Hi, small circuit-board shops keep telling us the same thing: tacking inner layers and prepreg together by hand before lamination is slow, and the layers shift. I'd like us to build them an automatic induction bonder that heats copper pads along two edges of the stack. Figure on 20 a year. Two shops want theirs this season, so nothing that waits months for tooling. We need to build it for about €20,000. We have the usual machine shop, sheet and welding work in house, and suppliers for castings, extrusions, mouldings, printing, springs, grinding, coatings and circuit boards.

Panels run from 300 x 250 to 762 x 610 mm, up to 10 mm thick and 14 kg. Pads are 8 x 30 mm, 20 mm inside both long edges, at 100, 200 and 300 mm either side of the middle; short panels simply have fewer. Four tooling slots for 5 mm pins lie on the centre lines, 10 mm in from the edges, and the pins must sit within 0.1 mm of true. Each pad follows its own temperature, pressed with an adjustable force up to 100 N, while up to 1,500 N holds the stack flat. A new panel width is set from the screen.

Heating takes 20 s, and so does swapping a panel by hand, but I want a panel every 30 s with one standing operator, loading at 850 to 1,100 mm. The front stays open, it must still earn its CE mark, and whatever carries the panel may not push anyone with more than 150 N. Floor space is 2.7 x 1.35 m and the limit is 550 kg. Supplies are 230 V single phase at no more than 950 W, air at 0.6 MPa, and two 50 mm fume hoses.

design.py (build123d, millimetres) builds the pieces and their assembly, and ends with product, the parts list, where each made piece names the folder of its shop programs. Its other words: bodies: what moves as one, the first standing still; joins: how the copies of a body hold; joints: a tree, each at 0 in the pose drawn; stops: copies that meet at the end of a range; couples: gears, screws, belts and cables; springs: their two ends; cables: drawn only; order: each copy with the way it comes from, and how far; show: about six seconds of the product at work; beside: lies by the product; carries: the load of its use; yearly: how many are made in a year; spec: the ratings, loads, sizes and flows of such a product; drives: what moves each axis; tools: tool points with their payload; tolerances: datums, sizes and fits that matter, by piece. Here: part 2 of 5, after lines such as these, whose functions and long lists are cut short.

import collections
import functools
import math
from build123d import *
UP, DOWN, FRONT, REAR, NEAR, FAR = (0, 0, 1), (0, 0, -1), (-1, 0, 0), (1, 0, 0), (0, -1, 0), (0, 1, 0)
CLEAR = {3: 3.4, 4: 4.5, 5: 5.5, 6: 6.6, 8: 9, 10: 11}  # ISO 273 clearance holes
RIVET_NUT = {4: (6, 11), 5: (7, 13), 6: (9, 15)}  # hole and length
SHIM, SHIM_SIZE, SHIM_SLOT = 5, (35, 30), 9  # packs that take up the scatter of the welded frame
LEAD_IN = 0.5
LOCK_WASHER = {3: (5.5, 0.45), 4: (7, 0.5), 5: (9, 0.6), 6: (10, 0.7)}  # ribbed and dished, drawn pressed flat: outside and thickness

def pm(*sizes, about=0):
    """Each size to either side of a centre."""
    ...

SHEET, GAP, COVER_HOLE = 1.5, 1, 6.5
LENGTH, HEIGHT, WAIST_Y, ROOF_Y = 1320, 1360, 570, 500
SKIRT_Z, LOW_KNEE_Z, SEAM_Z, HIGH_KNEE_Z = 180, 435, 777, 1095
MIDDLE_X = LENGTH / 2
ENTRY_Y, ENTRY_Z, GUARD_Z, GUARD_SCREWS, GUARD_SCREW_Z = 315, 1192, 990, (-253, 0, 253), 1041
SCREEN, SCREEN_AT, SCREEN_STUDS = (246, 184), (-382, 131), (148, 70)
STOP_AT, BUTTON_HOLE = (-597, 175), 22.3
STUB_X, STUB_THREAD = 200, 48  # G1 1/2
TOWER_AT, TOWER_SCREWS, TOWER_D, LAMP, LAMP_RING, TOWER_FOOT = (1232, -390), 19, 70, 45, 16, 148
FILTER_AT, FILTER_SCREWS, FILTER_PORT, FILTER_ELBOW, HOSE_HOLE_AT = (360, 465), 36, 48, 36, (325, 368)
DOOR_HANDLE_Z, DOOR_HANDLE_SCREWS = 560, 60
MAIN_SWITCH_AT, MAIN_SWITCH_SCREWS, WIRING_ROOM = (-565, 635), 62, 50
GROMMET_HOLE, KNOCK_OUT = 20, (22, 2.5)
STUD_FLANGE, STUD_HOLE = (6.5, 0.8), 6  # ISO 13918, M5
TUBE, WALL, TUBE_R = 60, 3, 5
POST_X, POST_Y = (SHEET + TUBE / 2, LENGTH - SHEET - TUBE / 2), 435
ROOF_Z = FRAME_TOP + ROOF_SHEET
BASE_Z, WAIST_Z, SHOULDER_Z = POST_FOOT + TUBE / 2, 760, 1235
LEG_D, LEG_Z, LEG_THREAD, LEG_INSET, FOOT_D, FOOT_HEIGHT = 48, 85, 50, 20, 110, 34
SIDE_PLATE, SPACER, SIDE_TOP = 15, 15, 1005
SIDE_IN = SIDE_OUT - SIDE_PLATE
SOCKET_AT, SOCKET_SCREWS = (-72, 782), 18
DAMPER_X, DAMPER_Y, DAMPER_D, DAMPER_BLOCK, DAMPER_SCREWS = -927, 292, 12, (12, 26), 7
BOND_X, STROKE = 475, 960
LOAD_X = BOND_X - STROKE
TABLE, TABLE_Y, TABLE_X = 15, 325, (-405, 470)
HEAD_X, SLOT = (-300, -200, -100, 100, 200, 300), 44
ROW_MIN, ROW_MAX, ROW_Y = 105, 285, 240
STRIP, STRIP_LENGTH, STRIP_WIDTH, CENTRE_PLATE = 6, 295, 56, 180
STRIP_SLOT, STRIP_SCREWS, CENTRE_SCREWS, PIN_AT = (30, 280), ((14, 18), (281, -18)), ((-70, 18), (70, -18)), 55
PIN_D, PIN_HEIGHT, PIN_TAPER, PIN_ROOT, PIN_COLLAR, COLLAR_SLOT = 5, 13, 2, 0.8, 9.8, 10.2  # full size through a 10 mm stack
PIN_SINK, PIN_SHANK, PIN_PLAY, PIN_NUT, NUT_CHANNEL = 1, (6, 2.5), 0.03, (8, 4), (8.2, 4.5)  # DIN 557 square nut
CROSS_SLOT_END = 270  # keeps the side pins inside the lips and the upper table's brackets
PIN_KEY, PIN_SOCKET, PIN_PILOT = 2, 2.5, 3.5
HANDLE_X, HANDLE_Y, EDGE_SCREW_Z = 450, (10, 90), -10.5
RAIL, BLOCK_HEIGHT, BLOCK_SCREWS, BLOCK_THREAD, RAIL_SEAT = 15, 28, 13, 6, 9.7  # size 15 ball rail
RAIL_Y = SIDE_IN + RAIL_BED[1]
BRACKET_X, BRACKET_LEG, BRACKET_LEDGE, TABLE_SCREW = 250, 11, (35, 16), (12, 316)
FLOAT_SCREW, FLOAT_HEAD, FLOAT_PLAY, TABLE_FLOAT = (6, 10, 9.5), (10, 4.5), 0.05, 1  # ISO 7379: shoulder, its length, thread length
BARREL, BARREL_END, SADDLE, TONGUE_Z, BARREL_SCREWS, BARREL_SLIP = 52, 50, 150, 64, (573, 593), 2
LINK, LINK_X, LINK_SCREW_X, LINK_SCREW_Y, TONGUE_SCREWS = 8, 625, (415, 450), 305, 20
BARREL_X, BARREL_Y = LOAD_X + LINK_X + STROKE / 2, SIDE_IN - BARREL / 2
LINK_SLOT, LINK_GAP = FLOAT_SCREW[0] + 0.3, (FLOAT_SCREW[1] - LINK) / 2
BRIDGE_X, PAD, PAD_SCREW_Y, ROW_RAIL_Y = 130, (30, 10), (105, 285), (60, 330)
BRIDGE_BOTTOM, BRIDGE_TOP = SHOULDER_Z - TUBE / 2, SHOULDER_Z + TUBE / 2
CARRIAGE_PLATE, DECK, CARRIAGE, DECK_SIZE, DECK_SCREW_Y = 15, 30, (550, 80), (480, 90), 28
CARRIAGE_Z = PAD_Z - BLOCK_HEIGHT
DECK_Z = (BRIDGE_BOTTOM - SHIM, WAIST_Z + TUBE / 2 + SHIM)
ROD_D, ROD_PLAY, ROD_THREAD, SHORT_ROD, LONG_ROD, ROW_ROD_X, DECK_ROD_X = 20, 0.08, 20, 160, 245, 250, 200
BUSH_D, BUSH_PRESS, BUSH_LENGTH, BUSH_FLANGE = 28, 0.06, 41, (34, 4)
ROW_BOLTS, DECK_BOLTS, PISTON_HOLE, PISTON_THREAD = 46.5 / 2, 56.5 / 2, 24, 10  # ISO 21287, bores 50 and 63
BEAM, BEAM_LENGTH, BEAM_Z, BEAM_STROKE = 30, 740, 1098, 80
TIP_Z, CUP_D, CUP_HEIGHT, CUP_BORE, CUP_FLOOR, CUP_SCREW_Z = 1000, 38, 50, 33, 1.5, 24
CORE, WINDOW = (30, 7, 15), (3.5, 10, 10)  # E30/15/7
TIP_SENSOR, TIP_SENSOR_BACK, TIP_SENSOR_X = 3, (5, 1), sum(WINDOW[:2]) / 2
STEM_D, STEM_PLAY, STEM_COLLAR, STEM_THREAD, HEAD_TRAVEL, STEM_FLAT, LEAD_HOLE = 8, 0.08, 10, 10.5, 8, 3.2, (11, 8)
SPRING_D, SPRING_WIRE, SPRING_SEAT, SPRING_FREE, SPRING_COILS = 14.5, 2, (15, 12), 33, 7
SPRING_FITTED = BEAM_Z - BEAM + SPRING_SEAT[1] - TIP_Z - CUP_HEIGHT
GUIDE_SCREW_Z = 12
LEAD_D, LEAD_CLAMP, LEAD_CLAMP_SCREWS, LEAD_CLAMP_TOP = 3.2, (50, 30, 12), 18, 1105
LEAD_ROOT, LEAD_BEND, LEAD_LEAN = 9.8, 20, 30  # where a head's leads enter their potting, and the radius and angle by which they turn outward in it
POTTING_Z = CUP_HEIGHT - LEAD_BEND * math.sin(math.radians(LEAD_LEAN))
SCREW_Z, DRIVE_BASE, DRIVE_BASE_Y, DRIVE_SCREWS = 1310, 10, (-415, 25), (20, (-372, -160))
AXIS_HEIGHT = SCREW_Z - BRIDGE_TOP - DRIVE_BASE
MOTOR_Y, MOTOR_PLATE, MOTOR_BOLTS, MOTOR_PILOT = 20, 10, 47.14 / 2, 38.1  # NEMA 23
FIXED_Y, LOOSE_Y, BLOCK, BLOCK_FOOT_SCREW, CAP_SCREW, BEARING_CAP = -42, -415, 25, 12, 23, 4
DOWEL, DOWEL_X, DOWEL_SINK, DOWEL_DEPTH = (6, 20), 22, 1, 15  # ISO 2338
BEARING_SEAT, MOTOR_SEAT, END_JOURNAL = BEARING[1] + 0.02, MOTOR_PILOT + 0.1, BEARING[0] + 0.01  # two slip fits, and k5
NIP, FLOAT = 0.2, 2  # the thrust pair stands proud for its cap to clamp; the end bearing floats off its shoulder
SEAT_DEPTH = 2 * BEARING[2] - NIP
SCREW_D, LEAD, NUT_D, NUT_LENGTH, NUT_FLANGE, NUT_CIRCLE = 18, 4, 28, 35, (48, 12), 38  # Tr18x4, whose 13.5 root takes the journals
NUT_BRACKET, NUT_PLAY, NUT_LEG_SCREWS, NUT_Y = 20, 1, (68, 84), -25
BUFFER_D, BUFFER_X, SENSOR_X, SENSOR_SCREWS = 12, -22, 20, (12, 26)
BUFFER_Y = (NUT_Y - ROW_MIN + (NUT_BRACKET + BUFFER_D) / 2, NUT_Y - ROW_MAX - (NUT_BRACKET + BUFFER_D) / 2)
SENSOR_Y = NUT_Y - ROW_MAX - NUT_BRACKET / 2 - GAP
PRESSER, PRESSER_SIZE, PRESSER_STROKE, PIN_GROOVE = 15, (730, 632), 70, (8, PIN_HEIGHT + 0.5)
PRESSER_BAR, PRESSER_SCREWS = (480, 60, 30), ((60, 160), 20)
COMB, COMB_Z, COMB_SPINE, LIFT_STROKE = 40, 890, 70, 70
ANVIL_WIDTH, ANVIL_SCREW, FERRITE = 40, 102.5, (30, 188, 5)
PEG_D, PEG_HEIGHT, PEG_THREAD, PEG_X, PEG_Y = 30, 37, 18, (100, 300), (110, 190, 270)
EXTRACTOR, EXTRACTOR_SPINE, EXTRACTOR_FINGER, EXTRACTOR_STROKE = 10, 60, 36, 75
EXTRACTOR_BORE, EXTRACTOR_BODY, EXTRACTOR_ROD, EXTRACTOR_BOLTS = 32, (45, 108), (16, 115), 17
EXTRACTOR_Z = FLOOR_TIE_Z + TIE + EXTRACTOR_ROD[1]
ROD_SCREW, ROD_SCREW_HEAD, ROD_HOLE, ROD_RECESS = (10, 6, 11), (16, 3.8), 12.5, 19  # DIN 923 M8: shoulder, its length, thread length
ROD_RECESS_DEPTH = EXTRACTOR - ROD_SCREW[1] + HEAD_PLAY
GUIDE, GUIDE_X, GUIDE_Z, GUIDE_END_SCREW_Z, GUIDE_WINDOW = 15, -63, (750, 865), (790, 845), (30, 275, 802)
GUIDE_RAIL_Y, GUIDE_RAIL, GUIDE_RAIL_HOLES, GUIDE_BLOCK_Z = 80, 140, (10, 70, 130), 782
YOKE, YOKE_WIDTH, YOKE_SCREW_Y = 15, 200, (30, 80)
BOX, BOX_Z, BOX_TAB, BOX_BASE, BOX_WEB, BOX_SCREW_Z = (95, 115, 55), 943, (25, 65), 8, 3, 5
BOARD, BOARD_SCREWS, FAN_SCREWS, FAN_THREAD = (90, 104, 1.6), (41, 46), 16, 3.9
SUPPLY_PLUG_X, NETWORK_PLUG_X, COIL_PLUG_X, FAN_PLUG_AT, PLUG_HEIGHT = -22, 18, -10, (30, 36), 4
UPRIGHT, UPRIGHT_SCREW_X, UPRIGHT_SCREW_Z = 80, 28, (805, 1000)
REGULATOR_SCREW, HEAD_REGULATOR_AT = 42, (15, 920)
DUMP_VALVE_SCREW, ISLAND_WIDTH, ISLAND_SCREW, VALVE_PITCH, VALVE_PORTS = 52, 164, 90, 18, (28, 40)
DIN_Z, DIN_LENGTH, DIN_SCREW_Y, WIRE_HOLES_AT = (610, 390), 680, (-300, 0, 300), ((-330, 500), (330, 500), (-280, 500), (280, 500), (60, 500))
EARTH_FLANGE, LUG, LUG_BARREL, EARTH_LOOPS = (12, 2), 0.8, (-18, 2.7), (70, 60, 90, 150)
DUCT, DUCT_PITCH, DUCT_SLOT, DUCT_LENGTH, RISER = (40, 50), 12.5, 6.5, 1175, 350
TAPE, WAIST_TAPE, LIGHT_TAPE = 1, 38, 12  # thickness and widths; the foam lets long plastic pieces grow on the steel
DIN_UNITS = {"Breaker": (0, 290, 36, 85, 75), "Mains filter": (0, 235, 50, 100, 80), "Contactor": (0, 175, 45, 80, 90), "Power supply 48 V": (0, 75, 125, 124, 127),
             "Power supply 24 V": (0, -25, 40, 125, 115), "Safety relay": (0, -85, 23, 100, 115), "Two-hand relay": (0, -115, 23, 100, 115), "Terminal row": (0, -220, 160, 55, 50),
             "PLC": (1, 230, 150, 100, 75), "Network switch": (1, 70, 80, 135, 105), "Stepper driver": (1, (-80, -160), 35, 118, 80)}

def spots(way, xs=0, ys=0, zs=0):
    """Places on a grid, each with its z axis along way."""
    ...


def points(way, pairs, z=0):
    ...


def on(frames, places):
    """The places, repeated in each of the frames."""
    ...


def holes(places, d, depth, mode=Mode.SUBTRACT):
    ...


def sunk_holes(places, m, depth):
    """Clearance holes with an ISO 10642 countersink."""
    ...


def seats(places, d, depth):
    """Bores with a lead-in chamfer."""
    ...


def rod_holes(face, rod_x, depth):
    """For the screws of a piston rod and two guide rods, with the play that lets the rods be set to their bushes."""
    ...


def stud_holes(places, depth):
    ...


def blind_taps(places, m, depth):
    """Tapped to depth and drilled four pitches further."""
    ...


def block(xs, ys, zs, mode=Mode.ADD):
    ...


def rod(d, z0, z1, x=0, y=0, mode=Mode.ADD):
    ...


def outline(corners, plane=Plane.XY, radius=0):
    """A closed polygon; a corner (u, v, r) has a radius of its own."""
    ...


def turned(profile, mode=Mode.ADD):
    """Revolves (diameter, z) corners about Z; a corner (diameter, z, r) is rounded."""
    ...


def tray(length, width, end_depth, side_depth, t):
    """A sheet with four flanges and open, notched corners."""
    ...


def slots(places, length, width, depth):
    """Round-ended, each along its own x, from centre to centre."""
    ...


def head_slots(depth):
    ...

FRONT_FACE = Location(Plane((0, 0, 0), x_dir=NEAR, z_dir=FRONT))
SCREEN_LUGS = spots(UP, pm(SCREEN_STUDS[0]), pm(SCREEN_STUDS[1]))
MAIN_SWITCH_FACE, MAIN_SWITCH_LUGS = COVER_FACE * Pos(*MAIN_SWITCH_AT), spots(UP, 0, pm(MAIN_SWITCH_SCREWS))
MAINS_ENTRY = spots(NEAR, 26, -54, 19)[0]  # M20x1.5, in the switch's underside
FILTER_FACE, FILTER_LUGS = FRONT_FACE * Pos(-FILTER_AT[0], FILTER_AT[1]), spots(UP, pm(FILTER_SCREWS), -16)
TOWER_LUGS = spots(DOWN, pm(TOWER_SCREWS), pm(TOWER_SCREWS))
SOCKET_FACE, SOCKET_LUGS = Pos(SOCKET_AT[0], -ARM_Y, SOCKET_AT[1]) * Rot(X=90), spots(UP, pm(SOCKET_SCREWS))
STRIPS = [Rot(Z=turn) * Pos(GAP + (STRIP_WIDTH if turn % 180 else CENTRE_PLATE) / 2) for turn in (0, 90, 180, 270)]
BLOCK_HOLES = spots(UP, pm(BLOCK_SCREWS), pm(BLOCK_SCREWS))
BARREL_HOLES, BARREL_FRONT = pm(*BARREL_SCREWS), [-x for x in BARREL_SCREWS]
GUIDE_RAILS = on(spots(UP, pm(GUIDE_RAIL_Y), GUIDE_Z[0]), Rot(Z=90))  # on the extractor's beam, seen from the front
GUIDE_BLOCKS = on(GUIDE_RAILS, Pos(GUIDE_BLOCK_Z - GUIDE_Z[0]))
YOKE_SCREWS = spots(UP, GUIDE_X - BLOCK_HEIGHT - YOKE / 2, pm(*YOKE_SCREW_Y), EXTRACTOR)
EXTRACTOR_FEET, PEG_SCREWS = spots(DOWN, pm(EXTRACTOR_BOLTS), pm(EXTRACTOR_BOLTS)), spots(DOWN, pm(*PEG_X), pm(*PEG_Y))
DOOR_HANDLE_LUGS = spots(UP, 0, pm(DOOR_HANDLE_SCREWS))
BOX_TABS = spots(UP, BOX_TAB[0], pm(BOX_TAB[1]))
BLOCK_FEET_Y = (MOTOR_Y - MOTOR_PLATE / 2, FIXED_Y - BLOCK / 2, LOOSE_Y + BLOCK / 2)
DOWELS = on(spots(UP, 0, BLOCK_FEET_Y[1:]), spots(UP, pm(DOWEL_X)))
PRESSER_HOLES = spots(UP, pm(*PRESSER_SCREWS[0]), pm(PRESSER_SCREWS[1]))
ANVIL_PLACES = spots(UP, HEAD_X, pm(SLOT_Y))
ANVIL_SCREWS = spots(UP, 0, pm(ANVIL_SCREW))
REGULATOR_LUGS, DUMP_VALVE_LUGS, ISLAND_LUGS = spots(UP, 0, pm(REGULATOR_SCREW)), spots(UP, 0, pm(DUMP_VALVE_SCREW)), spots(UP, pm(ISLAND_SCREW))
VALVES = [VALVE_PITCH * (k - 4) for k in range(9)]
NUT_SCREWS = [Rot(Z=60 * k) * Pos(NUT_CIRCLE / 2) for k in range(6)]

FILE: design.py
def make_centre_plate():
    with BuildPart() as plate:
        block(pm(CENTRE_PLATE / 2), pm(STRIP_WIDTH / 2), (-STRIP, 0))
        sunk_holes(points(UP, CENTRE_SCREWS), 4, STRIP)
    return plate.part


SHANK_END, PIN_END = -STRIP - PIN_SHANK[1], 0.2 - TABLE
PIN_PROFILE = [(0, PIN_HEIGHT), (PIN_D - 1.4, PIN_HEIGHT), (PIN_D, PIN_HEIGHT - PIN_TAPER), (PIN_D, -PIN_SINK, PIN_ROOT), (PIN_COLLAR, -PIN_SINK), (PIN_COLLAR, -STRIP),
               (PIN_SHANK[0] - PIN_PLAY, -STRIP), (PIN_SHANK[0] - PIN_PLAY, SHANK_END), (3.8, SHANK_END), (3.8, SHANK_END - 1.5), (5, SHANK_END - 2.1), (5, PIN_END + 0.6), (3.8, PIN_END), (0, PIN_END)]


def make_registration_pin():
    """Its ground shank runs in the table's way and its root lies below the table's face. A key in its tip draws collar and nut onto the table."""
    with BuildPart() as pin:
        turned(PIN_PROFILE)
        rod(PIN_KEY, PIN_HEIGHT - PIN_PILOT, PIN_HEIGHT, mode=Mode.SUBTRACT)
        with BuildSketch(Plane.XY.offset(PIN_HEIGHT)):
            RegularPolygon(PIN_KEY / 2 + 0.02, 6, major_radius=False)
        extrude(amount=-PIN_SOCKET, mode=Mode.SUBTRACT)
    return pin.part


def make_table_bracket():
    """It stands on a rail block: x along the rail, z toward the table."""
    reach, thick = BRACKET_LEDGE
    half, inner = BLOCK_SCREWS + 7, RAIL_Y - BLOCK_HEIGHT
    with BuildPart() as bracket:
        block(pm(half), pm(17), (0, BRACKET_LEG))
        block(pm(half), pm(thick / 2), (0, reach))
        holes(on(Pos(0, 0, BRACKET_LEG), BLOCK_HOLES), CLEAR[4], BRACKET_LEG)
        holes(spots(FAR, pm(TABLE_SCREW[0]), thick / 2, inner - TABLE_SCREW[1]), 5, thick)
    return bracket.part


def make_link():
    """Two shoulder screws drive it by the flanks of its slots; across and in height it floats on them, so that the rails alone guide the table."""
    inner, outer, bar = LINK_SCREW_Y - 15, BARREL_Y + 10, TABLE_Y + 5
    start, end = LINK_SCREW_X[0] - 15, LINK_X + TONGUE_SCREWS + 15
    with BuildPart() as link:
        extrude(outline([(start, inner), (TABLE_X[1] - 5, inner), (TABLE_X[1] + 30, bar), (end, bar), (end, outer), (start, outer)], radius=5), amount=LINK)
        sunk_holes(spots(UP, LINK_SCREW_X, LINK_SCREW_Y, LINK), 5, LINK)
        slots(on(spots(DOWN, pm(TONGUE_SCREWS, about=LINK_X), BARREL_Y), Rot(Z=90)), 2 * TABLE_FLOAT, LINK_SLOT, LINK)
    return link.part


# ================================================================ rows and heads
def guide_plate(size, thick, rod_x, bolts):
    """A plate that carries a cylinder between two bushes."""
    block(pm(size[0] / 2), pm(size[1] / 2), (-thick, 0))
    holes(spots(UP), PISTON_HOLE, thick)
    holes(spots(UP, pm(bolts), pm(bolts)), CLEAR[8], thick)
    seats(spots(UP, pm(rod_x)), BUSH_D, thick)


def make_carriage():
    with BuildPart() as plate:
        guide_plate(CARRIAGE, CARRIAGE_PLATE, ROW_ROD_X, ROW_BOLTS)
        holes(on(spots(UP, pm(BRIDGE_X)), BLOCK_HOLES), CLEAR[4], CARRIAGE_PLATE)
        holes(spots(UP, NUT_LEG_SCREWS, NUT_Y), CLEAR[6], CARRIAGE_PLATE)
    return plate.part


def make_deck():
    """The lower one carries the presser's and the heads' force, and keeps the anvils level with the table."""
    with BuildPart() as plate:
        guide_plate(DECK_SIZE, DECK, DECK_ROD_X, DECK_BOLTS)
        holes(spots(UP, pm(BRIDGE_X), pm(DECK_SCREW_Y)), CLEAR[6], DECK)
    return plate.part


BUSH_PROFILE = [(ROD_D + 2 * LEAD_IN, -BUSH_LENGTH), (BUSH_D - 1, -BUSH_LENGTH), (BUSH_D + BUSH_PRESS, 1.5 - BUSH_LENGTH), (BUSH_D + BUSH_PRESS, 0), (BUSH_FLANGE[0], 0), BUSH_FLANGE,
                (ROD_D, BUSH_FLANGE[1]), (ROD_D, LEAD_IN - BUSH_LENGTH)]


def make_bush():
    with BuildPart() as bush:
        turned(BUSH_PROFILE)
    return bush.part


def rod_profile(length, d=ROD_D - ROD_PLAY):
    return [(0, 0), (d - 1, 0), (d, 0.5), (d, length - 2), (d - 2, length), (0, length)]


def guide_rod(length):
    with BuildPart() as bar:
        turned(rod_profile(length))
        blind_taps(spots(DOWN), 8, ROD_THREAD)
    return bar.part


def make_short_rod():
    return guide_rod(SHORT_ROD)


def make_long_rod():
    return guide_rod(LONG_ROD)


def make_head_beam():
    with BuildPart() as beam:
        block(pm(BEAM_LENGTH / 2), pm(BEAM / 2), (-BEAM, 0))
        holes(spots(UP, HEAD_X), STEM_D, BEAM)
        holes(spots(DOWN, HEAD_X, 0, -BEAM), *SPRING_SEAT)
        rod_holes(spots(DOWN, 0, 0, -BEAM)[0], ROW_ROD_X, BEAM)
        holes(spots(FAR, HEAD_X, BEAM / 2, -GUIDE_SCREW_Z), 4, BEAM / 2)
    return beam.part


CUP_PROFILE = [(0, 0), (CUP_D - 2, 0), (CUP_D, 1), (CUP_D, CUP_HEIGHT), (CUP_BORE + 2 * LEAD_IN, CUP_HEIGHT), (CUP_BORE, CUP_HEIGHT - LEAD_IN), (CUP_BORE, CUP_FLOOR), (0, CUP_FLOOR)]


def make_head_cup():
    with BuildPart() as cup:
        turned(CUP_PROFILE)
        holes(spots(FAR, 0, CUP_D / 2, CUP_SCREW_Z), CLEAR[3], CUP_D / 2)
        holes(spots(DOWN, TIP_SENSOR_X), TIP_SENSOR, CUP_FLOOR)
    return cup.part


PLUG_Z, COLLAR_Z, SHOULDER = CUP_FLOOR + CORE[2], CUP_HEIGHT + SPRING_FITTED - HEAD_TRAVEL, BEAM_Z - TIP_Z
STEM_PROFILE = [(0, PLUG_Z), (CUP_BORE - 1.1, PLUG_Z), (CUP_BORE - 0.1, PLUG_Z + 0.5), (CUP_BORE - 0.1, CUP_HEIGHT), (STEM_COLLAR, CUP_HEIGHT), (STEM_COLLAR, COLLAR_Z),
                (STEM_D - STEM_PLAY, COLLAR_Z), (STEM_D - STEM_PLAY, SHOULDER), (4.6, SHOULDER), (4.6, SHOULDER + 1.6), (6, SHOULDER + 2.3), (6, SHOULDER + STEM_THREAD - 0.7), (4.6, SHOULDER + STEM_THREAD), (0, SHOULDER + STEM_THREAD)]
FLAT_Z = (SHOULDER - GUIDE_SCREW_Z - HEAD_TRAVEL - 3, SHOULDER - GUIDE_SCREW_Z + 3)


def make_head_stem():
    with BuildPart() as stem:
        turned(STEM_PROFILE)
        block(pm(STEM_D), (STEM_FLAT, STEM_D), FLAT_Z, Mode.SUBTRACT)
        blind_taps(spots(FAR, 0, CUP_BORE / 2, CUP_SCREW_Z), 3, 8)
        seats(spots(UP, 0, -LEAD_HOLE[0], CUP_HEIGHT), LEAD_HOLE[1], CUP_HEIGHT)
    return stem.part


def make_head_spring():
    with BuildPart() as spring:
        rod(SPRING_D, 0, SPRING_FITTED)
        rod(SPRING_D - 2 * SPRING_WIRE, 0, SPRING_FITTED, mode=Mode.SUBTRACT)
    return spring.part


def make_drive_base():
    with BuildPart() as base:
        block(pm(TUBE / 2), DRIVE_BASE_Y, (0, DRIVE_BASE))
        sunk_holes(spots(UP, pm(DRIVE_SCREWS[0]), DRIVE_SCREWS[1], DRIVE_BASE), 6, DRIVE_BASE)
        sunk_holes(spots(DOWN, pm(BLOCK_FOOT_SCREW), BLOCK_FEET_Y), 5, DRIVE_BASE)
        holes(on(DOWELS, Rot(X=180)), DOWEL[0], DRIVE_BASE)
        holes(spots(UP, BUFFER_X, BUFFER_Y, DRIVE_BASE), 4, DRIVE_BASE)
        holes(spots(UP, SENSOR_X, [SENSOR_Y - y for y in SENSOR_SCREWS], DRIVE_BASE), 3, DRIVE_BASE)
    return base.part


def pedestal(thick, top):
    """A block that stands on the drive base, with the screw's axis along z."""
    extrude(outline([(-TUBE / 2, -AXIS_HEIGHT, 0), (TUBE / 2, -AXIS_HEIGHT, 0), (TUBE / 2, top), (-TUBE / 2, top)], radius=5), amount=-thick)
    blind_taps(spots(NEAR, pm(BLOCK_FOOT_SCREW), -AXIS_HEIGHT, -thick / 2), 5, 11)


def make_motor_plate():
    with BuildPart() as plate:
        pedestal(MOTOR_PLATE, 30)
        seats(spots(UP), MOTOR_SEAT, MOTOR_PLATE)
        holes(spots(UP, pm(MOTOR_BOLTS), pm(MOTOR_BOLTS)), 4, MOTOR_PLATE)
    return plate.part


def make_bearing_block():
    """Once the screw turns freely, each block is reamed together with the drive base and takes two dowels."""
    with BuildPart() as housing:
        pedestal(BLOCK, 25)
        seats(spots(UP), BEARING_SEAT, SEAT_DEPTH)
        holes(spots(UP), 26, BLOCK)
        blind_taps(spots(UP, pm(CAP_SCREW)), 4, 10)
        holes(spots(NEAR, pm(DOWEL_X), -AXIS_HEIGHT, -BLOCK / 2), DOWEL[0], DOWEL_DEPTH)
    return housing.part


def make_bearing_cap():
    with BuildPart() as cap:
        with BuildSketch():
            RectangleRounded(TUBE, 44, 5)
        extrude(amount=BEARING_CAP)
        holes(spots(DOWN), 26, BEARING_CAP)
        holes(spots(DOWN, pm(CAP_SCREW)), CLEAR[4], BEARING_CAP)
    return cap.part


def make_nut_bracket():
    """The screw's axis is z; the leg reaches down beside the bridge tube to the carriage."""
    foot, chin, leg = CARRIAGE_Z + SHIM - SCREW_Z, 4 - AXIS_HEIGHT, [x - BRIDGE_X for x in NUT_LEG_SCREWS]
    with BuildPart() as bracket:
        extrude(outline([(leg[0] - 8, foot, 0), (leg[1] + 8, foot, 0), (leg[1] + 8, chin, 6.5), (28, chin, 2), (28, 26, 5), (-35, 26, 5), (leg[0] - 8, -10, 5)]), amount=NUT_BRACKET / 2, both=True)
        seats(spots(UP, 0, 0, NUT_BRACKET / 2), NUT_D + NUT_PLAY, NUT_BRACKET)
        holes(on(Pos(0, 0, NUT_BRACKET / 2), NUT_SCREWS), 5, NUT_BRACKET)
        blind_taps(spots(NEAR, leg, foot), 6, 15)
    return bracket.part


# ================================================================ presser, anvils, extractor
def make_presser_plate():
    """Its pressing face is z = 0 and looks up here; the grooves clear the registration pins."""
    with BuildPart() as plate:
        with BuildSketch():
            RectangleRounded(*PRESSER_SIZE, 3)
        extrude(amount=-PRESSER)
        head_slots(PRESSER)
        for strip, end in zip(STRIPS, 2 * (STRIP_LENGTH, CROSS_SLOT_END)):
            slots([strip * Pos((STRIP_SLOT[0] + end) / 2)], end - STRIP_SLOT[0], *PIN_GROOVE)
        sunk_holes(PRESSER_HOLES, 6, PRESSER)
    return plate.part


def make_presser_bar():
    length, width, thick = PRESSER_BAR
    with BuildPart() as bar:
        block(pm(length / 2), pm(width / 2), (0, thick))
        rod_holes(spots(DOWN)[0], DECK_ROD_X, thick)
        holes(on(Pos(0, 0, thick), PRESSER_HOLES), 6, thick)
    return bar.part


def make_anvil_comb():
    """Its outer fingers meet the table on both sides of each bracket."""
    with BuildPart() as comb:
        with BuildSketch() as shape:
            Rectangle(2 * HEAD_X[-1] + SLOT, 2 * COMB_SPINE)
            with Locations(*[(x, 0) for x in HEAD_X]):
                Rectangle(SLOT, 2 * ROW_MAX + ANVIL_WIDTH)
            fillet(shape.vertices(), 8)
        extrude(amount=-COMB)
        blind_taps(on(ANVIL_PLACES, ANVIL_SCREWS), 4, 12)
        rod_holes(Pos(), DECK_ROD_X, COMB)
    return comb.part


def make_anvil_holder():
    with BuildPart() as holder:
        with BuildSketch():
            SlotCenterToCenter(ROW_MAX - ROW_MIN, ANVIL_WIDTH, rotation=90)
        extrude(amount=-TABLE)
        with BuildSketch():
            RectangleRounded(FERRITE[0] + 0.2, FERRITE[1] + 0.2, 4.5)
        extrude(amount=-FERRITE[2], mode=Mode.SUBTRACT)
        sunk_holes(ANVIL_SCREWS, 4, TABLE)
    return holder.part


def make_extractor_plate():
    """It lies on the piston rod's end and floats sideways under a shoulder screw, so that the rails alone guide it."""
    with BuildPart() as plate:
        with BuildSketch() as shape:
            Rectangle(2 * PEG_X[-1] + EXTRACTOR_FINGER, 2 * EXTRACTOR_SPINE)
            with Locations(*[(x, 0) for x in pm(*PEG_X)]):
                Rectangle(EXTRACTOR_FINGER, 2 * PEG_Y[-1] + PEG_D)
            fillet(shape.vertices(), 8)
        extrude(amount=EXTRACTOR)
        holes(PEG_SCREWS, CLEAR[5], EXTRACTOR)
        sunk_holes(YOKE_SCREWS, 6, EXTRACTOR)
        holes(spots(UP, 0, 0, EXTRACTOR), ROD_HOLE, EXTRACTOR)
        holes(spots(UP, 0, 0, EXTRACTOR), ROD_RECESS, ROD_RECESS_DEPTH)
    return plate.part


def make_extractor_beam():
    """Seen from the front. It spans the side plates; its two rails take the tilt when a stack sticks on one pin."""
    low, high = GUIDE_Z
    ear, top = pm(RAIL, about=GUIDE_RAIL_Y), low + GUIDE_RAIL
    half = [(SIDE_IN, low, 0), (SIDE_IN, high, 0), (ear[1], high), (ear[1], top), (ear[0], top), (ear[0], high)]
    with BuildPart() as beam:
        extrude(outline(half + [(-x, *rest) for x, *rest in half[::-1]], radius=6), amount=-GUIDE)
        holes(on(GUIDE_RAILS, spots(UP, GUIDE_RAIL_HOLES)), 4, GUIDE)
        seats(spots(UP, *GUIDE_WINDOW[1:]), GUIDE_WINDOW[0], GUIDE)
        blind_taps(spots(REAR, SIDE_IN, GUIDE_END_SCREW_Z, -GUIDE / 2) + spots(FRONT, -SIDE_IN, GUIDE_END_SCREW_Z, -GUIDE / 2), 6, 17)
    return beam.part


def make_extractor_yoke():
    """Seen from the front; it joins the two rail blocks to the plate."""
    with BuildPart() as yoke:
        block(pm(YOKE_WIDTH / 2), (GUIDE_BLOCK_Z - BLOCK_SCREWS - 7, EXTRACTOR_Z), (0, YOKE))
        holes(on(on(GUIDE_BLOCKS, Pos(0, 0, YOKE)), BLOCK_HOLES), CLEAR[4], YOKE)
        blind_taps(spots(FAR, pm(*YOKE_SCREW_Y), EXTRACTOR_Z, YOKE / 2), 6, 17)
    return yoke.part


PEG_PROFILE = [(0, 0), (PEG_D, 0), (PEG_D, PEG_HEIGHT - 2), (PEG_D - 4, PEG_HEIGHT), (0, PEG_HEIGHT)]


def make_peg():
    with BuildPart() as peg:
        turned(PEG_PROFILE)
        blind_taps(spots(DOWN), 5, PEG_THREAD)
    return peg.part


# ================================================================ generators
def make_upright():
    bottom = WAIST_Z + TUBE / 2
    with BuildPart() as bar:
        block(pm(UPRIGHT / 2), (bottom, BRIDGE_TOP), (-SPACER, 0))
        holes(spots(UP, pm(UPRIGHT_SCREW_X), (*UPRIGHT_SCREW_Z, SHOULDER_Z)), CLEAR[6], SPACER)
        holes(on(Pos(*HEAD_REGULATOR_AT), REGULATOR_LUGS), 4, SPACER)
    return bar.part


def make_generator_base():
    """The board lies on its two ribs, with its leads clear of the web between them."""
    half, high = BOX[0] / 2 - SHEET - 0.2, BOX[1] / 2 - 2
    tab = (BOX_TAB[0] - 9, BOX_TAB[0] + 9)
    side = [(half, high, 0), (tab[1], high, 3.5), (tab[1], BOX_TAB[1] + 7, 2), (tab[0], BOX_TAB[1] + 7, 2), (tab[0], high, 3.5), (-half, high, 0)]
    with BuildPart() as base:
        extrude(outline(side + [(x, -y, r) for x, y, r in side[::-1]]), amount=BOX_BASE)
        block(pm(BOARD_SCREWS[0] - 3), pm(BOX[1]), (BOX_WEB, BOX_BASE), Mode.SUBTRACT)
        holes(on(Pos(0, 0, BOX_BASE), BOX_TABS), CLEAR[4], BOX_BASE)
        holes(spots(UP, pm(BOARD_SCREWS[0]), pm(BOARD_SCREWS[1]), BOX_BASE), 3, BOX_BASE)
        holes(spots(REAR, half, 0, BOX_SCREW_Z) + spots(FRONT, -half, 0, BOX_SCREW_Z), 3, half - BOARD_SCREWS[0] + 5)
    return base.part


def make_generator_cover():
    """Its face is z = 0; the short walls leave room for the plugs and the cooling air."""
    with BuildPart() as cover:
        tray(BOX[0], BOX[1], BOX[2] - 0.5, 26, SHEET)
        with BuildSketch():
            Circle(18)
            Circle(11, mode=Mode.SUBTRACT)
            with PolarLocations(0, 3):
                Rectangle(40, 2.5, mode=Mode.SUBTRACT)
        extrude(amount=SHEET, mode=Mode.SUBTRACT)
        holes(spots(DOWN, pm(FAN_SCREWS), pm(FAN_SCREWS)), CLEAR[4], SHEET)
        holes(spots(REAR, BOX[0] / 2, 0, BOX[2] - BOX_SCREW_Z), CLEAR[3], BOX[0])
    return cover.part


def make_generator_board():
    with BuildPart() as board:
        block(pm(BOARD[0] / 2), pm(BOARD[1] / 2), (0, BOARD[2]))
        holes(spots(DOWN, pm(BOARD_SCREWS[0]), pm(BOARD_SCREWS[1])), 3.2, BOARD[2])
        holes(spots(DOWN, pm(5.7, about=NETWORK_PLUG_X), 11 - BOARD[1] / 2), 3.25, BOARD[2])  # the pegs of the RJ45 socket
    return board.part


# ================================================================ bought parts
WASHER = 1.6


def sizes_of(name):
    return [float(v) for v in name.split()[1].lstrip("M").split("x")]

@functools.cache
def standard(name):
    """A screw, stud, pin, nut or washer by its standard's name."""
    kind, (m, *length) = name.split()[0], sizes_of(name)
    with BuildPart() as part:
        if kind in ("ISO4032", "ISO7040"):
            flats = {4: 7, 5: 8, 6: 10, 16: 24}[m]
            high = {4: 3.2, 5: 4.7, 6: 5.2, 16: 14.8}[m]
            with BuildSketch():
                RegularPolygon(flats / 2, 6, major_radius=False)
            extrude(amount=high)
            turned([(0, 0), (flats, 0), (1.2 * flats, 0.08 * flats), (1.2 * flats, high - 0.08 * flats), (flats, high), (0, high)], Mode.INTERSECT)
            if kind == "ISO7040":
                rod(0.94 * flats, high, m + 1)
            rod(m, 0, 2 * high, mode=Mode.SUBTRACT)
        elif kind == "ISO7089":
            turned([(m + 0.4, 0), (2 * m, 0), (2 * m, WASHER), (m + 0.4, WASHER)])
        elif kind == "STUD":
            rod(m, 0, length[0])
        elif kind == "ISO2338":
            turned([(0, 0), (0.8 * m, 0), (m, 0.1 * m), (m, length[0] - 0.1 * m), (0.8 * m, length[0]), (0, length[0])])
        else:
            cap, dome = {3: 5.5, 4: 7, 5: 8.5, 6: 10, 8: 13}.get(m), (1.9 if m < 6 else 1.75) * m
            head = {"ISO4762": [(m, 0), (cap, 0), (cap, m), (0, m)], "ISO10642": [(m, -0.62 * m), (2.24 * m, 0), (0, 0)], "ISO4026": [(m, 0), (0, 0)],
                    "ISO7380": [(m, 0), (dome, 0), (0.95 * dome, 0.2 * m), (0.8 * m, 0.55 * m), (0, 0.55 * m)], "TAPPING": [(m, 0), (7.4, 0), (7.4, 1.9), (4.8, 3.2), (0, 3.2)]}[kind]
            turned([(0, -length[0]), (0.78 * m, -length[0]), (m, 0.11 * m - length[0]), *head])
            with BuildSketch(Plane.XY.offset(head[-1][1])):
                RegularPolygon((0.4 if kind == "ISO4762" else 0.25 if kind == "ISO4026" else 0.3) * m, 6, major_radius=False)
            extrude(amount=-0.35 * m, mode=Mode.SUBTRACT)
    return part.part


@functools.cache
def with_lock_washer(name):
    """A standard screw with a captive washer, which bears on z = 0."""
    outside, thick = LOCK_WASHER[sizes_of(name)[0]]
    plain = standard(name)
    with BuildPart() as screw:
        rod(outside, 0, thick)
        with Locations((0, 0, thick)):
            add(plain)
    return screw.part


def ring(inside, outside, z0, z1):
    with BuildPart() as part:
        turned([(inside, z0), (outside, z0), (outside, z1), (inside, z1)])
    return part.part


def make_weld_stud():
    with BuildPart() as stud:
        turned([(0, 0), (STUD_FLANGE[0], 0), STUD_FLANGE, (5, STUD_FLANGE[1]), (5, 9.5), (4, 10), (0, 10)])
    return stud.part


def make_earth_boss():
    with BuildPart() as stud:
        turned([(0, 0), (EARTH_FLANGE[0], 0), EARTH_FLANGE, (5, EARTH_FLANGE[1]), (5, 11.5), (4, 12), (0, 12)])
    return stud.part


def make_earth_lug():
    end, height = LUG_BARREL
    with BuildPart() as lug:
        rod(10, 0, LUG)
        block(pm(2), (end + 6, 0), (0, LUG))
        holes(spots(NEAR, 0, end, height), 5, 10, Mode.ADD)
        rod(5.3, 0, LUG, mode=Mode.SUBTRACT)
    return lug.part


def rivet_nut(m):  # drawn as sold, without the bulge that setting raises behind the wall
    d, length = RIVET_NUT[m]
    with BuildPart() as nut:
        turned([(m, -length), (d, -length), (d, -LEAD_IN), (d + 2 * LEAD_IN, 0), (m + 0.4, 0), (m + 0.4, m + 1 - length), (m, m + 1 - length)])
    return nut.part


def make_flange_nut():
    with BuildPart() as nut:
        rod(10, 0, 1)
        hexagon(7, 1, 4.2)
        rod(6.6, 4.2, 5.7)
        rod(4, 0, 5.7, mode=Mode.SUBTRACT)
    return nut.part


def make_square_nut():
    with BuildPart() as nut:
        block(pm(PIN_NUT[0] / 2), pm(PIN_NUT[0] / 2), (0, PIN_NUT[1]))
        rod(5, 0, PIN_NUT[1], mode=Mode.SUBTRACT)
    return nut.part


def make_float_screw():
    d, shoulder, length = FLOAT_SCREW
    with BuildPart() as screw:
        turned([(0, -shoulder - length), (4, -shoulder - length), (5, 0.5 - shoulder - length), (5, -shoulder), (d, -shoulder), (d, 0), (FLOAT_HEAD[0], 0), FLOAT_HEAD, (0, FLOAT_HEAD[1])])
        with BuildSketch(Plane.XY.offset(FLOAT_HEAD[1])):
            RegularPolygon(1.5, 6, major_radius=False)
        extrude(amount=-2.5, mode=Mode.SUBTRACT)
    return screw.part


def make_extractor_rod_screw():
    d, shoulder, length = ROD_SCREW
    with BuildPart() as screw:
        turned([(0, -shoulder - length), (6.4, -shoulder - length), (8, 0.8 - shoulder - length), (8, -shoulder), (d, -shoulder), (d, 0), (ROD_SCREW_HEAD[0], 0), ROD_SCREW_HEAD, (0, ROD_SCREW_HEAD[1])])
        block(pm(ROD_SCREW_HEAD[0]), pm(1), (ROD_SCREW_HEAD[1] / 2, ROD_SCREW_HEAD[1]), Mode.SUBTRACT)
    return screw.part


def make_lock_nut():
    with BuildPart() as nut:
        turned([(12, 0), (18, 0), (21, 1), (21, 5.6), (18, 7.6), (12, 7.6)])
        with PolarLocations(10.5, 4):
            Box(3, 3, 16, mode=Mode.SUBTRACT)
    return nut.part


DAMPER_TIP, DAMPER_BODY = LOAD_X + TABLE_X[0] - DAMPER_X, (-26, 24)


def make_table_damper():
    with BuildPart() as damper:
        rod(DAMPER_D, *DAMPER_BODY)
        rod(4, DAMPER_BODY[1], DAMPER_TIP)
        rod(10, DAMPER_TIP - 4, DAMPER_TIP)
    return damper.part


def make_damper_nut():
    with BuildPart() as nut:
        hexagon(14, 0, 4)
        rod(DAMPER_D, 0, 4, mode=Mode.SUBTRACT)
    return nut.part


def lead_clamp(size, lugs, m):
    """Its groove grips a head's two leads against the face that it is screwed to."""
    width, height, thick = size
    with BuildPart() as clamp:
        block(pm(width / 2), pm(height / 2), (0, thick))
        block(pm(LEAD_D), pm(height / 2), (0, LEAD_D), Mode.SUBTRACT)
        holes(on(Pos(0, 0, thick), lugs), CLEAR[m], thick)
    return clamp.part


def make_shim():
    """It slides onto its screw along -x."""
    with BuildPart() as pack:
        with BuildSketch():
            RectangleRounded(*SHIM_SIZE, 3)
            with Locations((SHIM_SLOT - SHIM_SIZE[0] / 2, 0)):
                SlotCenterToCenter(SHIM_SIZE[0], SHIM_SLOT, mode=Mode.SUBTRACT)
        extrude(amount=SHIM)
    return pack.part


def make_foot_disc():
    with BuildPart() as disc:
        turned([(0, 0), (FOOT_D, 0), (FOOT_D, 18), (FOOT_D - 8, 22), (40, FOOT_HEIGHT - 2), (34, FOOT_HEIGHT), (16, FOOT_HEIGHT), (16, 14), (0, 14)])
    return disc.part


def make_foot_stem():
    with BuildPart() as stem:
        rod(16, 14, LEG_Z + 40)
        with BuildSketch(Plane.XY.offset(FOOT_HEIGHT)):
            RegularPolygon(8.5, 6, major_radius=False)
        extrude(amount=10)
    return stem.part


def rail_section(play):
    half = [(7.5 + play, 0), (7.5 + play, 7 + play), (5.5 + play, 9), (7.5 + play, 11 - play), (7.5 + play, RAIL + play)]
    return outline(half + [(-y, z) for y, z in half[::-1]], Plane.YZ)


def ball_rail(ends, screws):
    with BuildPart() as rail:
        extrude(Pos(ends[0]) * rail_section(0), amount=ends[1] - ends[0], dir=REAR)
        holes(spots(UP, screws, 0, RAIL), CLEAR[4], RAIL)
        holes(spots(UP, screws, 0, RAIL), 7.5, RAIL - RAIL_SEAT)
    return rail.part


def make_ball_block():
    with BuildPart() as runner:
        block(pm(30), pm(17), (4.3, BLOCK_HEIGHT - 1))
        block(pm(20), pm(17), (4.3, BLOCK_HEIGHT))
        extrude(rail_section(0.05), amount=30, both=True, mode=Mode.SUBTRACT)
        holes(on(Pos(0, 0, BLOCK_HEIGHT), BLOCK_HOLES), 4, BLOCK_THREAD)
    return runner.part


def make_drawer_cylinder():
    run, half = (STROKE + SADDLE) / 2, BARREL / 2
    with BuildPart() as barrel:
        block(pm(run + BARREL_END), pm(half), pm(half))
        holes(spots(REAR, run), 32, 2 * run)
        block(pm(run), pm(4), (0, half), Mode.SUBTRACT)
        for side in (-1, 1):
            block((side * run, side * (run + BARREL_END)), pm(half - 6), (half, 40))  # end stop with its shock absorber
            block((side * (run - 90), side * (run - 60)), pm(3), (-half - 5, -half))  # reed switch
        holes(spots(FAR, BARREL_HOLES, half), CLEAR[6], BARREL)
    return barrel.part


def make_drawer_slide():
    with BuildPart() as slide:
        holes(spots(REAR, SADDLE / 2), 31.9, SADDLE, Mode.ADD)
        block(pm(SADDLE / 2), pm(3.9), (0, 30))
        block(pm(SADDLE / 2), pm(20), (BARREL / 2 + 0.1, 40))
        block(pm(TONGUE_SCREWS + 10), pm(8), (40, TONGUE_Z))
        holes(spots(UP, pm(52), 0, 52), 30, 12, Mode.ADD)  # the brake's springs and release pistons
        holes(spots(UP, pm(TONGUE_SCREWS), 0, TONGUE_Z), 5, 15)
    return slide.part


CYLINDER_HEAD, PISTON, CLAMP_PORT = 18, 16, (20, 38)


def compact_cylinder(bore, bolts, stroke, clamp=0):
    """Its rod leaves the mounting face z = 0 downward."""
    half, start = bolts + 9.5, CYLINDER_HEAD + clamp
    top = start + stroke + PISTON + 12
    with BuildPart() as body:
        with BuildSketch():
            RectangleRounded(2 * half, 2 * half, 6)
        extrude(amount=top)
        rod(bore, start, start + stroke + PISTON, mode=Mode.SUBTRACT)
        rod(ROD_D + 0.1, 0, start, mode=Mode.SUBTRACT)
        holes(spots(DOWN, pm(bolts), pm(bolts)), 8, 17)
        holes(spots(FRONT, -half - 12, 0, (10, top - 8)), 12, 12, Mode.ADD)  # push-in fittings
        if clamp:
            holes(spots(FRONT, -half - 12, *CLAMP_PORT), 12, 12, Mode.ADD)
        else:  # the pilot check valve on the lifting port, with its bleed button
            block((-half - 12, -half), pm(9), (2, 30))
            rod(6, 30, 34, -half - 6)
    return body.part


def piston_rod(bore, stroke, reach, clamp=0):
    start = CYLINDER_HEAD + clamp + stroke
    with BuildPart() as piston:
        rod(bore - 0.1, start, start + PISTON)
        rod(ROD_D, -reach, start)
        holes(spots(DOWN, 0, 0, -reach), PISTON_THREAD, ROD_THREAD)
    return piston.part


ROW_REACH = CARRIAGE_Z - BEAM_Z
PRESSER_REACH = DECK_Z[0] - TIP_Z - PRESSER - PRESSER_BAR[2]
LIFT_REACH, ROD_CLAMP = COMB_Z - COMB - DECK_Z[1], 40
EXTRACTOR_CAP = 11
EXTRACTOR_PORTS = (EXTRACTOR_CAP, EXTRACTOR_BODY[1] - EXTRACTOR_CAP)


def make_extractor_cylinder():
    side, length = EXTRACTOR_BODY
    with BuildPart() as body:
        with BuildSketch():
            RectangleRounded(side, side, 4)
        extrude(amount=length)
        rod(EXTRACTOR_BORE, EXTRACTOR_CAP, 2 * EXTRACTOR_CAP + EXTRACTOR_STROKE, mode=Mode.SUBTRACT)
        rod(EXTRACTOR_ROD[0] + 0.1, EXTRACTOR_CAP, length, mode=Mode.SUBTRACT)
        holes(EXTRACTOR_FEET, 6, EXTRACTOR_CAP)
        holes(spots(FAR, 0, side / 2 + 12, EXTRACTOR_PORTS), 10, 12, Mode.ADD)  # push-in fittings
    return body.part


def make_extractor_piston():
    d, end = EXTRACTOR_ROD
    with BuildPart() as piston:
        rod(EXTRACTOR_BORE - 0.1, EXTRACTOR_CAP, 2 * EXTRACTOR_CAP)
        rod(d, EXTRACTOR_CAP, end)
        holes(spots(UP, 0, 0, end), 8, 13)
    return piston.part


def make_row_motor():
    with BuildPart() as motor:
        with BuildSketch():
            RectangleRounded(57, 57, 4)
        extrude(amount=-56)
        for x in (-1, 1):
            for y in (-1, 1):
                block((x * 19, x * 29), (y * 19, y * 29), (-56, -5), Mode.SUBTRACT)
        rod(MOTOR_PILOT, 0, 1.6)
        turned([(0, -50), (30.4, -50), (30.4, -8), (8.1, -8), (8.1, 2), (0, 2)], Mode.SUBTRACT)
        holes(spots(UP, pm(MOTOR_BOLTS), pm(MOTOR_BOLTS)), 5, 5)
    return motor.part


def make_motor_rotor():
    with BuildPart() as rotor:
        turned([(0, -49.9), (30, -49.9), (30, -8.1), (8, -8.1), (8, 24), (0, 24)])
    return rotor.part


def make_coupling():
    with BuildPart() as coupling:
        turned([(8, -8), (25, -8), (25, 22), (10, 22), (10, 8), (8, 8)])
        for z in (3, 7, 11):
            turned([(16, z - 0.4), (26, z - 0.4), (26, z + 0.4), (16, z + 0.4)], Mode.SUBTRACT)
    return coupling.part


SCREW_THREAD, SCREW_START, SCREW_END = 25, SEAT_DEPTH - FIXED_Y, FLOAT - LOOSE_Y - SEAT_DEPTH


def make_lead_screw():
    with BuildPart() as screw:
        turned([(0, 10), (10, 10), (10, SCREW_THREAD), (12, SCREW_THREAD), (12, SCREW_START), (SCREW_D, SCREW_START), (SCREW_D, SCREW_END), (END_JOURNAL, SCREW_END), (END_JOURNAL, SCREW_END + 11), (11, SCREW_END + 12), (0, SCREW_END + 12)])
    return screw.part


def make_lead_nut():
    face, top = NUT_BRACKET / 2, NUT_BRACKET / 2 + NUT_FLANGE[1]
    with BuildPart() as nut:
        turned([(SCREW_D + 0.1, top - NUT_LENGTH), (NUT_D, top - NUT_LENGTH), (NUT_D, face), (NUT_FLANGE[0], face), (NUT_FLANGE[0], top), (SCREW_D + 0.1, top)])
        holes(on(Pos(0, 0, top), NUT_SCREWS), 6, NUT_FLANGE[1])
    return nut.part


def make_buffer():
    with BuildPart() as buffer:
        rod(BUFFER_D, 0, 12)
        rod(4, -8, 0)
    return buffer.part


def make_home_switch():
    with BuildPart() as switch:
        block(pm(5), (-32, 0), (0, 10))
        holes(spots(UP, 0, [-y for y in SENSOR_SCREWS], 10), CLEAR[3], 10)
    return switch.part


def make_head_core():
    with BuildPart() as core:
        block(pm(CORE[0] / 2), pm(CORE[1] / 2), (CUP_FLOOR, PLUG_Z))
        for side in (-1, 1):
            block((side * WINDOW[0], side * WINDOW[1]), pm(CORE[1]), (CUP_FLOOR, CUP_FLOOR + WINDOW[2]), Mode.SUBTRACT)
    return core.part


def make_head_coil():
    with BuildPart() as coil:
        rod(19, CUP_FLOOR + TIP_SENSOR_BACK[1], CUP_FLOOR + WINDOW[2])
        block(pm(3.6), pm(3.6), (0, PLUG_Z), Mode.SUBTRACT)
    return coil.part


def make_lead_potting():
    """Poured round a head's two leads in the mouth of the stem's hole: it takes their pull, and leans them away from the beam."""
    with BuildPart() as potting:
        rod(LEAD_HOLE[1], POTTING_Z, CUP_HEIGHT, y=-LEAD_HOLE[0])
        with BuildSketch(Plane.XY.offset(POTTING_Z)), Locations((0, -LEAD_ROOT)):
            SlotOverall(2 * LEAD_D, LEAD_D)
        revolve(axis=Axis((0, -LEAD_ROOT - LEAD_BEND, POTTING_Z), REAR), revolution_arc=2 * LEAD_LEAN, mode=Mode.SUBTRACT)
    return potting.part


def make_tip_sensor():
    """Its face lies flush in the cup's floor, on the bond spot itself."""
    with BuildPart() as sensor:
        rod(TIP_SENSOR - 0.1, 0, CUP_FLOOR)
        rod(TIP_SENSOR_BACK[0], CUP_FLOOR, CUP_FLOOR + TIP_SENSOR_BACK[1])
    return sensor.part


def make_ferrite_bar():
    with BuildPart() as bar:
        with BuildSketch():
            RectangleRounded(*FERRITE[:2], 4.5)
        extrude(amount=-FERRITE[2])
    return bar.part


def make_handle():
    with BuildPart() as handle:
        holes(spots(FAR, 0, HANDLE_Y[1] + 25, 12), 8, HANDLE_Y[1] - HANDLE_Y[0] + 50, Mode.ADD)
        holes(spots(DOWN, 0, HANDLE_Y), 7, 12, Mode.ADD)
        holes(spots(DOWN, 0, HANDLE_Y), 4, 7)
    return handle.part


def make_door_handle():
    with BuildPart() as handle:
        holes(spots(FAR, 0, DOOR_HANDLE_SCREWS + 15, 35), 12, 2 * DOOR_HANDLE_SCREWS + 30, Mode.ADD)
        holes(on(Rot(X=180), DOOR_HANDLE_LUGS), 10, 35, Mode.ADD)
        holes(on(Rot(X=180), DOOR_HANDLE_LUGS), 5, 10)
    return handle.part


def make_fan():
    with BuildPart() as fan:
        with BuildSketch():
            RectangleRounded(40, 40, 3)
            Circle(19, mode=Mode.SUBTRACT)
            Circle(10)
            with PolarLocations(14, 7):
                Rectangle(12, 3, rotation=20)
        extrude(amount=10)
        holes(spots(DOWN, pm(FAN_SCREWS), pm(FAN_SCREWS)), FAN_THREAD, 10)  # 3.2 as sold; the screws cut their own thread
    return fan.part


def make_screen():
    with BuildPart() as screen:
        block(pm(SCREEN[0] / 2 - 0.5), pm(SCREEN[1] / 2 - 0.5), (-SHEET, 0))
        block(pm(SCREEN[0] / 2 + 15), pm(SCREEN[1] / 2 + 15), (-42, -SHEET))
        block(pm(SCREEN_STUDS[0] + 8), pm(SCREEN_STUDS[1] + 12), (-SHEET - 3, -SHEET))
        stud_holes(on(Pos(0, 0, -SHEET), SCREEN_LUGS), 3)
    return screen.part


def panel_button(top):
    """A 22 mm operator with its contact block; top is the profile that shows."""
    with BuildPart() as button:
        turned([(0, -40), (20, -40), (20, -14), (22, -14), (22, SHEET), (29, SHEET), *top])
    return button.part


def make_stop_button():
    return panel_button([(29, 12), (22, 14), (22, 20), (40, 21), (40, 28), (34, 33), (18, 36), (0, 37)])


def make_start_button():
    return panel_button([(29, 9), (27, 11), (24, 11), (24, 10), (0, 10)])


def make_legend_holder():
    with BuildPart() as holder:
        block(pm(15), (-15, 38), (0, SHEET))
        block(pm(14), (18, 37), (SHEET, 3))
        rod(BUTTON_HOLE, 0, SHEET, mode=Mode.SUBTRACT)
    return holder.part


def hexagon(flats, z0, z1):
    with BuildSketch(Plane.XY.offset(z0)) as section:
        RegularPolygon(flats / 2, 6, major_radius=False)
    extrude(section.sketch, amount=z1 - z0)


def make_hose_tail():
    barbs = [corner for z in (44, 54, 64, 74) for corner in ((50, z), (53, z))]
    with BuildPart() as tail:
        turned([(42, -16), (STUB_THREAD, -16), (STUB_THREAD, 0), (66, 0), (66, 5), (53, 5), (53, 34), *barbs, (49, 84), (42, 84)])
        hexagon(60, 5, 20)
        rod(42, 0, 21, mode=Mode.SUBTRACT)
    return tail.part


def make_back_nut():
    with BuildPart() as nut:
        hexagon(60, 0, 8)
        rod(STUB_THREAD, 0, 8, mode=Mode.SUBTRACT)
    return nut.part


def make_tower_base():
    with BuildPart() as base:
        turned([(0, 60), (14, 60), (14, 4), (28, 4), (28, 0), (TOWER_D, 0), (TOWER_D, 10), (50, 22), (36, 42), (30, 60), (25, 62), (25, 80), (TOWER_D - 4, 82),
                (TOWER_D - 4, TOWER_FOOT - 18), (TOWER_D + 2, TOWER_FOOT - 18), (TOWER_D + 2, TOWER_FOOT), (0, TOWER_FOOT)])
        holes(TOWER_LUGS, 4, 9)
    return base.part


def make_tower_ring():
    with BuildPart() as collar:
        turned([(0, 0), (TOWER_D + 2, 0), (TOWER_D + 2, LAMP_RING - 2), (TOWER_D - 2, LAMP_RING), (0, LAMP_RING)])
    return collar.part


def make_pedal_base():
    with BuildPart() as base:
        extrude(outline([(0, -68), (115, -68), (150, -52), (236, -52), (236, 52), (150, 52), (115, 68), (0, 68)], radius=5), amount=10)
        block((146, 228), pm(42), (10, 52))
        extrude(outline([(18, 36), (146, 22), (146, 34), (18, 44)], Plane.XZ), amount=38, both=True)  # treadle
        extrude(outline([(85, 36), (100, 36), (112, 85), (104, 87)], Plane.XZ), amount=14, both=True)  # safety lever
    return base.part


def make_pedal_hood():
    def arch(x, width, floor, top, r):
        return outline([(-width / 2, floor, 0), (width / 2, floor, 0), (width / 2 - 6, top), (6 - width / 2, top)], Plane.YZ.offset(x), r)

    with BuildPart() as hood:
        loft([arch(2, 134, 10, 132, 36), arch(112, 134, 10, 122, 36), arch(145, 98, 10, 92, 24)], ruled=True)
        loft([arch(145, 98, 52, 92, 24), arch(230, 90, 52, 68, 12)], ruled=True)
        loft([arch(1, 128, 9, 129, 33), arch(111, 128, 9, 119, 33), arch(142, 94, 9, 90, 21)], ruled=True, mode=Mode.SUBTRACT)
        block((140, 146), pm(43), (9, 52), Mode.SUBTRACT)
    return hood.part


def make_pedal_socket():
    with BuildPart() as socket:
        block(pm(SOCKET_SCREWS + 5), pm(14), (0, 3))
        extrude(outline([(14, 3, 0), (14, 38, 8), (-36, 38, 0), (-36, 12, 0), (-14, 12, 0), (-14, 3, 0)], Plane.YZ), amount=13, both=True)
        holes(on(Pos(0, 0, 3), SOCKET_LUGS), CLEAR[4], 3)
        holes(spots(DOWN), *KNOCK_OUT)
    return socket.part


def make_pedal_plug():
    with BuildPart() as plug:
        block(pm(13), (-72, -36), (12, 38))
        block(pm(15), (-52, -38), (20, 41))  # latch
        holes(spots(NEAR, 0, -84, 25), 24, 12, Mode.ADD)
        holes(spots(NEAR, 0, -96, 25), 18, 12, Mode.ADD)
    return plug.part


def make_air_filter():
    with BuildPart() as unit:
        block(pm(FILTER_SCREWS + 8), pm(24), (0, 3))
        block(pm(25), pm(24), (3, 68))
        with Locations(Pos(0, 0, 44) * Rot(X=-90)):
            rod(40, -105, -24)
            rod(30, -115, -105)
            rod(12, -128, -115)
        holes(spots(REAR, FILTER_PORT + 7, 0, 44), 14, 2 * FILTER_PORT + 14, Mode.ADD)  # G1/4 inlet and outlet, each with an elbow
        holes(spots(NEAR, pm(FILTER_PORT), -FILTER_ELBOW, 44), 13, FILTER_ELBOW, Mode.ADD)
        block(pm(5), (-98, -58), (62, 65), Mode.SUBTRACT)  # sight glass
        holes(on(Pos(0, 0, 3), FILTER_LUGS), CLEAR[4], 3)
    return unit.part


def make_air_shut_off():
    with BuildPart() as valve:
        with Locations(Pos(-FILTER_PORT, -FILTER_ELBOW, 44) * Rot(X=90)):
            rod(13, 0, 48)
            rod(20, 14, 38)  # the sleeve that shuts and vents
    return valve.part


def make_filter_knob():
    with BuildPart() as knob:
        block(pm(32), (24, 34), (3, 72))
        holes(spots(FAR, 0, 72, 44), 36, 38, Mode.ADD)
    return knob.part


def make_air_gauge():
    with BuildPart() as gauge:
        turned([(0, 68), (14, 68), (14, 78), (42, 78), (42, 100), (38, 100), (38, 98), (0, 98)])
    return gauge.part


def air_unit(size, lugs):
    """A valve body on a 3 mm foot with two screw holes."""
    reach = [max(abs(tuple(lug.position)[k]) for lug in lugs) + 7 for k in (0, 1)]
    block(pm(size[0] / 2), pm(size[1] / 2), (0, size[2]))
    block(pm(max(reach[0], 12)), pm(max(reach[1], 12)), (0, 3))
    holes(on(Pos(0, 0, 3), lugs), CLEAR[4], 3)


def make_regulator():
    with BuildPart() as unit:
        air_unit((40, 44, 36), REGULATOR_LUGS)
        holes(spots(FAR, 0, 36, 22), 26, 14, Mode.ADD)
        turned([(0, 36), (40, 36), (40, 48), (36, 48), (36, 46), (8, 46), (8, 48), (0, 48)])
    return unit.part


def make_table_regulator():
    with BuildPart() as unit:
        air_unit((40, 44, 36), REGULATOR_LUGS)
        rod(28, 36, 48)  # the cap that seals its setting
    return unit.part


def make_dump_valve():
    with BuildPart() as unit:
        air_unit((50, 84, 40), DUMP_VALVE_LUGS)
        block(pm(15), (-36, 0), (40, 50))
    return unit.part


def make_valve_island():
    with BuildPart() as unit:
        air_unit((ISLAND_WIDTH, 110, 20), ISLAND_LUGS)
        for x in VALVES:
            block(pm(7.5, about=x), (-30, 50), (20, 48))
        holes(spots(NEAR, VALVES, -40, VALVE_PORTS), 10, 10, Mode.ADD)  # push-in fittings
    return unit.part


def grommet(hole, wall):
    with BuildPart() as part:
        turned([(hole - 6, -wall - 2), (hole + 1.2, -wall - 2), (hole + 1.2, -wall), (hole, -wall), (hole, 0), (hole + 6, 0), (hole + 4, 2.5), (hole - 6, 2.5)])
    return part.part


def make_main_switch():
    with BuildPart() as switch:
        air_unit((84, 108, 38), MAIN_SWITCH_LUGS)
        rod(56, 38, 44)
        block(pm(7), pm(26), (44, 60))
        holes(spots(DOWN), *KNOCK_OUT)
        holes([MAINS_ENTRY], 20, 10)
        with Locations(MAINS_ENTRY):
            block(pm(13), pm(15), (-WIRING_ROOM, -10), Mode.SUBTRACT)
    return switch.part


def make_mains_plug():
    with BuildPart() as plug:
        turned([(0, -9), (20, -9), (20, 0), (30, 0), (30, 40), (16, 46), (16, 56), (0, 56)])
    return plug.part


def make_din_rail():
    half = [(13.5, 0), (13.5, 6.5), (17.5, 6.5), (17.5, 7.5), (12.5, 7.5), (12.5, 1)]  # EN 60715, 35 x 7.5
    with BuildPart() as rail:
        extrude(outline(half + [(-y, z) for y, z in half[::-1]], Plane.YZ), amount=DIN_LENGTH / 2, both=True)
        holes(spots(DOWN, DIN_SCREW_Y), CLEAR[4], 1)
    return rail.part


def din_unit(name):
    width, height, depth = DIN_UNITS[name][2:]
    with BuildPart() as unit:
        block(pm(width / 2), pm(height / 2), (7.5, depth - 15))
        block(pm(width / 2), pm(height / 2 - 14), (7.5, depth))
        for side in (-1, 1):
            extrude(outline([(side * y, z) for y, z in ((17.5, 7.5), (17.5, 6.5), (17, 6.5), (17.5, 4), (19, 4), (19, 7.5))], Plane.YZ), amount=width / 2, both=True)
    return unit.part


def duct(length):
    width, height = DUCT
    with BuildPart() as channel:
        block(pm(length / 2), pm(width / 2), (0, height))
        block(pm(length / 2), pm(width / 2 - 1.5), (1.5, height - 1.5), Mode.SUBTRACT)
        with BuildSketch(Plane.XZ), Locations((0, height / 2 + 2)), GridLocations(DUCT_PITCH, 0, int(length / DUCT_PITCH) - 1, 1):
            Rectangle(DUCT_SLOT, height - 24)
        extrude(amount=width, both=True, mode=Mode.SUBTRACT)
    return channel.part


def foam_tape(length, width):
    with BuildPart() as tape:
        block(pm(length / 2), pm(width / 2), (0, TAPE))
    return tape.part


def make_chamber_light():
    with BuildPart() as strip:
        block(pm(8), pm(ENTRY_Y), (-8, 0))
    return strip.part


# ================================================================ where everything sits
FLIP = Rot(X=180)
below = lambda depth: Pos(0, 0, -depth)
above = lambda height: Pos(0, 0, height)
CORNERS = [Pos(x, y) * Rot(Z=180 * (x > MIDDLE_X)) for x in POST_X for y in pm(POST_Y)]
FEET = on(CORNERS, Pos(LEG_INSET))
SIDES = [Pos(MIDDLE_X, -WAIST_Y, SEAM_Z), Pos(MIDDLE_X, WAIST_Y, SEAM_Z) * Rot(Z=180)]
ENDS = [Pos(), Pos(LENGTH) * Rot(Z=180)]
VALVE_FACE, ELECTRIC_FACE = on(ENDS, Pos(SHEET + TUBE) * FRONT_FACE)
ROOF, FLOOR = Pos(MIDDLE_X, 0, ROOF_Z), Pos(MIDDLE_X, 0, BASE_Z + TUBE / 2)
TOWER = Pos(*TOWER_AT, ROOF_Z)
STUBS = spots(UP, pm(STUB_X, about=BOND_X), 0, ROOF_Z)
